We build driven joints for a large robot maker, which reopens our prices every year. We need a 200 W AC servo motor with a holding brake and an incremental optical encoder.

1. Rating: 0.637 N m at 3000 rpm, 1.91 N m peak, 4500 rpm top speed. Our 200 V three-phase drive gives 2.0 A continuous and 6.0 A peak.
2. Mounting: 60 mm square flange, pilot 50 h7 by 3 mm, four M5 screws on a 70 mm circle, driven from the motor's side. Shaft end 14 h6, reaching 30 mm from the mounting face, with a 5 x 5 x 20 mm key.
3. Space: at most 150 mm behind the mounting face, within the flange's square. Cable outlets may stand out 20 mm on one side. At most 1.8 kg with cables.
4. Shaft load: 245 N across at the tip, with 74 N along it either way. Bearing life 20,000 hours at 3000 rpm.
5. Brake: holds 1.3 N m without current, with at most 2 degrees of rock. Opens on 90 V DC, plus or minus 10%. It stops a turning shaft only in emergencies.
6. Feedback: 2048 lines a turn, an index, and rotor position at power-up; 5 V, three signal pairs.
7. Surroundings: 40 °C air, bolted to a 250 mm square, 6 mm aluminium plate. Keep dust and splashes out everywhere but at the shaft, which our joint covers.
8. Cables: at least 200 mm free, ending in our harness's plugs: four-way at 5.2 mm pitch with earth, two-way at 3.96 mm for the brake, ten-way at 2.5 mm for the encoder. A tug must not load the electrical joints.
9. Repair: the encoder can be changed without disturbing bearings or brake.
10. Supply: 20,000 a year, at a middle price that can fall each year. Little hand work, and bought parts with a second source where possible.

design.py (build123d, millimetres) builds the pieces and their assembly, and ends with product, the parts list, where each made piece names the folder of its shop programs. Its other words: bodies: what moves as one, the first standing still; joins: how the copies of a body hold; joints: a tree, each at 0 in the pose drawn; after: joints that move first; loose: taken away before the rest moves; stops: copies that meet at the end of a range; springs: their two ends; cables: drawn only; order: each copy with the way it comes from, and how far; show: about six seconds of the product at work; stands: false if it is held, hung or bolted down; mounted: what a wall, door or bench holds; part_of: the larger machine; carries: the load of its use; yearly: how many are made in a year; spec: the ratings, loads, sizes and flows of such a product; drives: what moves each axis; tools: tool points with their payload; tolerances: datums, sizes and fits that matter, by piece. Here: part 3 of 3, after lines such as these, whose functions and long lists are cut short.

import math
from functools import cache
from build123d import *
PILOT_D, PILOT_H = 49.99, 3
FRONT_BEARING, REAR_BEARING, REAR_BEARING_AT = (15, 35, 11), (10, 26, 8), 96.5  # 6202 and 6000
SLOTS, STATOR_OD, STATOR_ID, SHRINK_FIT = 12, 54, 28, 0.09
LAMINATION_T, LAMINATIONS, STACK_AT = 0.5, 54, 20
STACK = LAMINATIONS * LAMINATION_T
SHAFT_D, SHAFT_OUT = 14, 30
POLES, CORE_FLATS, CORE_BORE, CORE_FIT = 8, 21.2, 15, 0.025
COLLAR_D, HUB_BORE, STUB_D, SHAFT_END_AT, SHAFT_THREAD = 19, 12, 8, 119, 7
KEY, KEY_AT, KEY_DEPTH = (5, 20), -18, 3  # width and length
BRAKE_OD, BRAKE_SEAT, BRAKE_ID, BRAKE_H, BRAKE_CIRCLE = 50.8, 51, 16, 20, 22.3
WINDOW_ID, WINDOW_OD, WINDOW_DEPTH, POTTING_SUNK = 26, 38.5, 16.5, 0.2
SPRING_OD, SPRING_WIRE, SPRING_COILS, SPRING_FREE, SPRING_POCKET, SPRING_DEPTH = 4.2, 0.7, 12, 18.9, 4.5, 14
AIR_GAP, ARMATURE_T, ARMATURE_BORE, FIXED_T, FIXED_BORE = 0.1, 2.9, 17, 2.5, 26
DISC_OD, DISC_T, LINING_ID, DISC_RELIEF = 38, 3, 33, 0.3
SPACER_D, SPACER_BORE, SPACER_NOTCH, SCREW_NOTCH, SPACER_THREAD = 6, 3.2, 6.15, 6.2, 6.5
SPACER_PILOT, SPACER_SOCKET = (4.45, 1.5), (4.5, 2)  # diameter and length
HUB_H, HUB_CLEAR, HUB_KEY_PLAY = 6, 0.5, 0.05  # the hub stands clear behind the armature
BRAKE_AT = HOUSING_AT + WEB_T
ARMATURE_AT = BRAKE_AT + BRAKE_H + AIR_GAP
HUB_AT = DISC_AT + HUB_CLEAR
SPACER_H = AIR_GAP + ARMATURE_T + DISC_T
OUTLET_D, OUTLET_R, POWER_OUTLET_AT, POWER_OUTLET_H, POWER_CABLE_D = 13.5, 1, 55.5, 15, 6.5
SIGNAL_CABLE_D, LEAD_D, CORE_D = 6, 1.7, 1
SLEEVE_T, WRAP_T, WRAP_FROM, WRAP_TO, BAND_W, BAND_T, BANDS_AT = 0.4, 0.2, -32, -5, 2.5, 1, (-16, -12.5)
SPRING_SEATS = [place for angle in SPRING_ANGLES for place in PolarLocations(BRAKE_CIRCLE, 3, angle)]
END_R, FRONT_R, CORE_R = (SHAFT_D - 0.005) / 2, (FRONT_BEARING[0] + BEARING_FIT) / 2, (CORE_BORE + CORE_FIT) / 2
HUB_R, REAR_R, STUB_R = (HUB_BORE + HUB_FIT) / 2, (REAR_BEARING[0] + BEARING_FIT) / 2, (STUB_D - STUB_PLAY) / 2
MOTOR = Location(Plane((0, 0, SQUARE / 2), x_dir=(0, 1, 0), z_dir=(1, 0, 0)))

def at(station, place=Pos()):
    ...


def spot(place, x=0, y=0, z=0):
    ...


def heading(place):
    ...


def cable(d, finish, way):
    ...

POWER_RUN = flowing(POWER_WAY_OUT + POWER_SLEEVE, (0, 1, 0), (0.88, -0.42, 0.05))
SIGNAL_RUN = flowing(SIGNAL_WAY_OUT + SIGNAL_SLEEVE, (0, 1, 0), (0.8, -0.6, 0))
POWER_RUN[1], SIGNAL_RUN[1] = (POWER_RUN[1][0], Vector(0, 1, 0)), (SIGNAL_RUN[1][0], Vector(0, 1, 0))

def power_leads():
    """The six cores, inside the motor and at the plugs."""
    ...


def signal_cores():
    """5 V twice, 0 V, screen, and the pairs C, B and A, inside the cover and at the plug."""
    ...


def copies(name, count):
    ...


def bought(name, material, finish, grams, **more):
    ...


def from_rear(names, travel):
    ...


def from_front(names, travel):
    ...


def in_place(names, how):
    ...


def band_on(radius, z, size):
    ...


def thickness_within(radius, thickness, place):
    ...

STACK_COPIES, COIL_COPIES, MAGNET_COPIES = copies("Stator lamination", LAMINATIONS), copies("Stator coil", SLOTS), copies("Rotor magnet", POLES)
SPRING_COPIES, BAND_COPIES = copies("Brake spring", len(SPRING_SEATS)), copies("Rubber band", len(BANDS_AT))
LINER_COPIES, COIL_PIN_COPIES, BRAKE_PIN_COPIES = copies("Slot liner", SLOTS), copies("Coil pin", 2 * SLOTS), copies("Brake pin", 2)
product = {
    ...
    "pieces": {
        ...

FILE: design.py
        "Power ferrule": bought("flanged crimp ferrule for 6.5 mm cable, 11 long", "brass C260", "tin", 1.1),
        "Encoder ferrule": bought("flanged crimp ferrule for 6 mm cable, 6 long", "brass C260", "tin", 0.7),
        "Earth lock washer": bought("spring lock washer M3, DIN 127 B, 3.1 x 6.2 x 0.8", "spring steel", "zinc steel", 0.13),
        "Earth terminal": bought("bare crimp ring terminal M3, 0.5-1.5 mm2", "copper", "tin", 0.4),
        "Pin header": bought("stacking pin header 1 x 10, 1.27 mm pitch", "phosphor bronze", "black plastic", 0.3),
        "Pin socket": bought("pin header, female 1 x 10, 1.27 mm pitch, 4.4 mm high", "phosphor bronze", "black plastic", 0.25),
        "Brake socket": bought("pin header, female 1x2, 2.54 mm pitch, 8.5 mm high, 250 V 3 A, 125 C", "phosphor bronze", "black plastic", 0.2),
        "Encoder socket": bought("wire-to-board socket 10-way, 1.25 mm pitch, side entry, 105 C", "PA6", "#e8e2cc plastic", 0.3),
        "Board plug": bought("crimp plug 10-way, 1.25 mm pitch, keyed", "PA6", "white plastic", 0.2),
        "Power plug": bought("latching crimp plug 4-way, 300 V 10 A", "PA6", "#e6e4d2 plastic", 3),
        "Brake plug": bought("crimp plug 2-way, 3.96 mm pitch, 250 V 7 A", "PA6", "#e4e4e0 plastic", 0.8),
        "Encoder plug": bought("crimp plug 10-way, 2.5 mm pitch, keyed", "PA6", "#e4e4e0 plastic", 1.8),
        "Power sleeve": bought("heat-shrink sleeve 9.5 mm", "rubber", "#303034 rubber", 0.5),
        "Encoder sleeve": bought("heat-shrink sleeve 9.5 mm, long", "rubber", "#303034 rubber", 0.7),
        "Shaft wrap": bought("clear polyethylene shipping sleeve", "LDPE", "clear", 0.3, flexible=True),
        "Rubber band": bought("rubber band 2.5 x 1", "rubber NR", "#c8b828 rubber", 0.15),
    },
    "bodies": {
        "stator": ["Flange-1"],
        # The friction disc also floats along its spline, by the air gap at most
        "rotor": ["Shaft-1", "Rotor core-1", *MAGNET_COPIES, "Magnet binding-1", "Front bearing inner ring-1", "Rear bearing inner ring-1", "Bearing circlip-1",
                  "Output key-1", "Hub key-1", "Brake hub-1", "Friction disc-1", "Disc shim-1", "Disc hub-1", "Code disc-1", "Disc screw-1"],
        "armature": ["Brake armature-1"],
        "wrap": ["Shaft wrap-1", *BAND_COPIES],
    },
    # Screws in the brake, the keeper and the disc hub take thread-locking compound, and the frame's rear face a liquid gasket; neither is listed
    "joins": [
        *[[a, b, "glue"] for a, b in zip(STACK_COPIES, STACK_COPIES[1:])],  # bonding varnish
        *[[name, "Frame-1", "press"] for name in STACK_COPIES],  # the frame is shrunk on at 150 C
        *[[name, "Slot insulator-2", "press"] for name in COIL_PIN_COPIES],
        *[[name, COIL_COPIES[k // 2], "solder"] for k, name in enumerate(COIL_PIN_COPIES)],
        *[[name, "Coil board-1", "solder"] for name in [*COIL_PIN_COPIES, "Brake socket-1"]],
        *[[name, "Stator potting-1", "glue"] for name in [*COIL_COPIES, "Slot insulator-1", "Slot insulator-2", "Coil board-1", "Frame-1"]],
        *[[name, "Rotor core-1", "glue"] for name in MAGNET_COPIES],
        *[[name, "Magnet binding-1", "glue"] for name in MAGNET_COPIES],
        ["Rotor core-1", "Shaft-1", "press"],
        ["Front bearing inner ring-1", "Shaft-1", "press"],
        ["Rear bearing inner ring-1", "Shaft-1", "press"],
        ["Output key-1", "Shaft-1", "press"],
        ["Hub key-1", "Shaft-1", "press"],
        ["Brake hub-1", "Shaft-1", "press"],
        ["Bearing circlip-1", "Shaft-1", "snap"],  # it is spread with pliers, and springs into its groove
        ["Brake coil-1", "Brake bobbin-1", "tie"],
        *[[name, other, how] for name in BRAKE_PIN_COPIES for other, how in (("Brake bobbin-1", "press"), ("Brake coil-1", "solder"))],
        *[[name, "Brake socket-1", "press"] for name in BRAKE_PIN_COPIES],  # spring contacts grip the pins
        ["Brake potting-1", "Brake magnet body-1", "glue"],
        ["Brake potting-1", "Brake bobbin-1", "glue"],
        *[[name, "Encoder base-1", "press"] for name in copies("Detector dowel", 2)],
        ["Opto sensor-1", "Detector board-1", "solder"],
        ["Code disc-1", "Disc hub-1", "glue"],
        ["Pin header-1", "Detector board-1", "solder"],
        ["Pin socket-1", "Encoder board-1", "solder"],
        ["Pin header-1", "Pin socket-1", "press"],  # spring contacts grip the pins
        ["Encoder LED-1", "Encoder board-1", "solder"],
        ["Encoder socket-1", "Encoder board-1", "solder"],
        ["Board plug-1", "Encoder socket-1", "press"],  # a friction lock, which a finger undoes
        *[[name, "Shaft wrap-1", "tie"] for name in BAND_COPIES],  # stretched over it
    ],
    "joints": [
        {"name": "shaft", "type": "hinge", "on": "stator", "moves": "rotor", "at": spot(MOTOR), "axis": [1, 0, 0], "after": {"brake": AIR_GAP}},
        # Its coil opens the brake, and its springs shut it
        {"name": "brake", "type": "slide", "on": "stator", "moves": "armature", "at": spot(at(ARMATURE_AT)), "axis": [-1, 0, 0], "range": [0, AIR_GAP]},
        {"name": "wrap", "type": "slide", "on": "rotor", "moves": "wrap", "at": spot(at(WRAP_TO)), "axis": [-1, 0, 0], "range": [0, SHAFT_OUT], "loose": True},
    ],
    "stops": [
        {"joint": "brake", "at": 0, "between": ["Brake armature-1", "Friction disc-1"]},
        {"joint": "brake", "at": AIR_GAP, "between": ["Brake armature-1", "Brake magnet body-1"]},
    ],
    "springs": [{"copy": name, "from": ["stator", spot(at(BRAKE_AT + BRAKE_H - SPRING_DEPTH, place))], "to": ["armature", spot(at(ARMATURE_AT, place))]}
                for name, place in zip(SPRING_COPIES, SPRING_SEATS)],
    "drives": [
        {"joint": "shaft", "by": ["Stator lamination-26", "Rotor magnet-1"], "rated": 0.637, "peak": 1.91, "speed": 4500 * 6, "brake": True},
    ],
    "tools": [{"on": "Shaft-1", "at": spot(at(-SHAFT_OUT)), "payload_kg": 25}],
    # Rails, all from the drive's cabinet, which holds their fuses, the overload trip and the brake's surge absorber, and whose stop circuit cuts the first two:
    #   200 V three-phase PWM, 2.0 A rated and 6.0 A peak: power plug, red U, white V, blue W (0.5 mm2), coil board, 12 stator coils
    #   90 V DC, 0.08 A, through the drive's brake relay: brake plug, two black leads, coil board, brake socket, the bobbin's two pins, brake coil
    #   5 V DC, 0.15 A: encoder plug, ten cores, encoder board, and from there the detector board, whose sensor feeds the LED and holds its light steady
    #   Earth: power plug, green lead, ring terminal under its own screw on a bare seat in the frame
    #   Signals: pairs A (blue), B (yellow) and C (green) from the encoder board's line driver to the drive's encoder input
    # Each core is drawn inside the motor and at its plug, with the jacket between
    "cables": [
        cable(POWER_CABLE_D, "#202022 rubber", POWER_RUN[:-1]),
        cable(SIGNAL_CABLE_D, "#202022 rubber", SIGNAL_RUN[:-1]),
        *power_leads(),
        *signal_cores(),
    ],
    "order": [
        {"group": "stack", "steps": [
            {"put": STACK_COPIES[:1]},
            *[from_rear(name, 10) for name in STACK_COPIES[1:]],
            from_rear(LINER_COPIES, 35),
            from_front("Slot insulator-1", 10),
            from_rear("Slot insulator-2", 10),
            from_rear(COIL_PIN_COPIES, 10),
            in_place(COIL_COPIES, "wound")]},
        {"group": "coil board", "steps": [{"put": ["Coil board-1"]}, from_rear("Brake socket-1", 10)]},
        # Each ferrule is crimped on its jacket, and the outlet drawn over it
        *[{"group": f"{name.lower()} outlet", "steps": [{"put": [f"{name} ferrule-1"]}, {"put": [f"{name} grommet-1"], "from": [0, 1, 0], "travel": 15}]}
          for name in ("Power", "Encoder")],
        {"group": "earth screw", "steps": [{"put": ["Earth screw-1"]}, from_front("Earth lock washer-1", 10)]},
        # The five live cores are soldered to the coil board on the bench; board and outlet then go in together, and are potted round a stepped mandrel
        {"group": "wound frame", "steps": [
            {"put": ["Frame-1"]},
            from_rear("@stack", 50),
            from_rear("@coil board", 15),
            from_rear("@power outlet", 15),
            from_rear("Earth terminal-1", 10),
            from_rear("@earth screw", 15),
            in_place("Stator potting-1", "poured")]},
        {"group": "rotor", "steps": [
            {"put": ["Shaft-1"]},
            from_rear("Rotor core-1", 100),
            *[{"put": [name], "from": heading(at(0, pole)), "travel": 10} for name, pole in zip(MAGNET_COPIES, PolarLocations(0, POLES))],
            in_place("Magnet binding-1", "wound"),
            {"put": ["Hub key-1"], "from": [0, 0, 1], "travel": 10}]},
        {"group": "brake coil", "steps": [{"put": ["Brake bobbin-1"]}, from_front(BRAKE_PIN_COPIES, 15), in_place("Brake coil-1", "wound")]},
        {"group": "brake magnet", "steps": [
            {"put": ["Centre plate-1"]},
            from_rear("Plate dowel-1", 15),
            from_rear("Housing O-ring-1", 10),
            from_rear("Brake magnet body-1", 10),
            from_rear(copies("Brake screw", 3), 30),
            from_rear("@brake coil", 35),
            in_place("Brake potting-1", "poured")]},
        {"group": "rear bracket", "steps": [{"put": ["Brake housing-1"]}, from_front("Wave washer-1", 45)]},
        {"group": "detector", "steps": [{"put": ["Detector board-1"]}, from_rear(["Opto sensor-1", "Pin header-1"], 10)]},
        # The hub turns on a mandrel while a camera centres the disc's tracks within 0.005; the glue is then cured
        {"group": "disc", "steps": [{"put": ["Disc hub-1"]}, from_front("Code disc-1", 10)]},
        {"group": "main board", "steps": [{"put": ["Encoder board-1"]}, from_rear("Encoder socket-1", 10), from_front("Pin socket-1", 10)]},
        {"put": ["Flange-1"]},
        from_rear(["Front bearing outer ring-1", "Front bearing inner ring-1"], 20),
        from_rear("Bearing keeper-1", 10),
        from_rear(copies("Keeper screw", 3), 15),
        from_rear(["Flange dowel-1", "Flange O-ring-1"], 10),
        from_rear("@rotor", 50),
        from_front("Bearing circlip-1", 35),
        from_rear("@wound frame", 110),
        from_rear("@brake magnet", 70),  # led by dowel and spigot, the brake's pins enter their socket
        from_rear(copies("Brake spacer", 3), 10),
        from_rear(SPRING_COPIES, 20),
        # The armature is pushed down and its coil switched on: it stays on the poles until the spacer screws are tight, and the hub centres the disc
        from_rear("Brake armature-1", 40),
        from_rear("Brake hub-1", 35),
        from_rear("Friction disc-1", 35),
        from_rear("Brake fixed plate-1", 35),
        from_rear(copies("Spacer screw", 3), 20),
        from_rear(["Rear bearing outer ring-1", "Rear bearing inner ring-1"], 25),
        from_rear("@rear bracket", 55),
        from_front(copies("Tie screw", 4), 70),
        from_rear("Encoder base-1", 15),
        from_rear(copies("Base screw", 2), 20),
        from_rear(copies("Detector dowel", 2), 10),
        from_rear("@detector", 20),
        from_rear(copies("Detector screw", 2), 20),
        from_rear("Disc shim-1", 10),  # picked by the measured height of the shaft's end over the sensor
        from_rear("@disc", 20),
        from_rear("Dust ring-1", 20),
        from_rear(copies("Ring screw", 2), 20),
        from_rear("Encoder LED-1", 15),
        from_rear("@main board", 10),
        from_rear(copies("Board screw", 3), 15),
        {"put": ["Board plug-1"], "from": [0, 1, 0], "travel": 15},
        # Phasing: with the brake open, direct current from U to V and W locks the rotor. A spanner turns the hub by its flats until the running
        # encoder gives the index, and holds it there while the screw is tightened
        from_rear("Disc screw-1", 20),
        from_rear("Cover gasket-1", 25),
        from_rear("@encoder outlet", 25),
        from_rear("Encoder cover-1", 30),
        from_rear(copies("Cover screw", 4), 45),
        in_place(["Power sleeve-1", "Encoder sleeve-1"], "threaded"),  # and shrunk
        {"put": ["Power plug-1", "Brake plug-1", "Encoder plug-1"], "from": [0, 0, 1], "travel": 20},
        {"put": ["Output key-1"], "from": [0, 0, 1], "travel": 10},
        from_front("Shaft wrap-1", 30),
        in_place(BAND_COPIES, "tied"),
    ],
    "show": [
        {"move": {"wrap": SHAFT_OUT}, "seconds": 0.7},
        {"move": {"brake": AIR_GAP}, "seconds": 0.3},
        {"move": {"shaft": 90}, "seconds": 0.7},
        {"move": {"shaft": -90}, "seconds": 0.9},
        {"move": {"shaft": 1080}, "seconds": 3, "steady": True},
        {"move": {"brake": 0}, "seconds": 0.4},
    ],
    "tolerances": {
        # Shaft end 14 h6, journals k5, and the seats of the rotor core and the brake's hub, which stay tight over the whole band
        "Shaft": {"features": [band_on(r, z, "js5") for r, z in (
            (END_R, KEY_AT), (FRONT_R, FRONT_BEARING[2] / 2), (CORE_R, STACK_AT + STACK / 2), (HUB_R, HUB_AT + HUB_H / 2), (REAR_R, REAR_BEARING_AT + REAR_BEARING[2] / 2))]},
        "Rotor core": {"features": [band_on(CORE_BORE / 2, STACK / 2, "H6")]},
        "Brake hub": {"features": [band_on(HUB_BORE / 2, HUB_H / 2, "H6")]},
        "Flange": {"features": [band_on(PILOT_D / 2, -PILOT_H / 2, [-0.015, 0.01])]},  # pilot 50 h7
        "Stator lamination": {"features": [band_on(-(STATOR_OD + SHRINK_FIT) / 2, LAMINATION_T / 2, [-0.04, 0.04])]},
        # These three set the brake's air gap
        "Brake spacer": thickness_within((SPACER_D + SPACER_PILOT[0]) / 4, SPACER_H, 0.015),
        "Brake armature": thickness_within(WINDOW_ID / 2, ARMATURE_T, 0.01),
        "Friction disc": thickness_within((LINING_ID + DISC_OD) / 4, DISC_T, 0.025),
    },
    "carries": [{"on": ["Shaft-1"], "newtons": 245}],
    "stands": False,
    "mounted": ["Flange-1"],
    "part_of": "servo axis of a robot or machine",
    "spec": {
        "grams": 1600,
        "volts": 200,
        "watts": 200,
        "mates": [["Flange-1", "PCD 70"]],
        "loads": [{"on": "Shaft-1", "newtons": 74, "way": [1, 0, 0], "at": spot(at(-SHAFT_OUT))}, {"joint": "shaft", "newton_metres": 1.91}],
    },
}
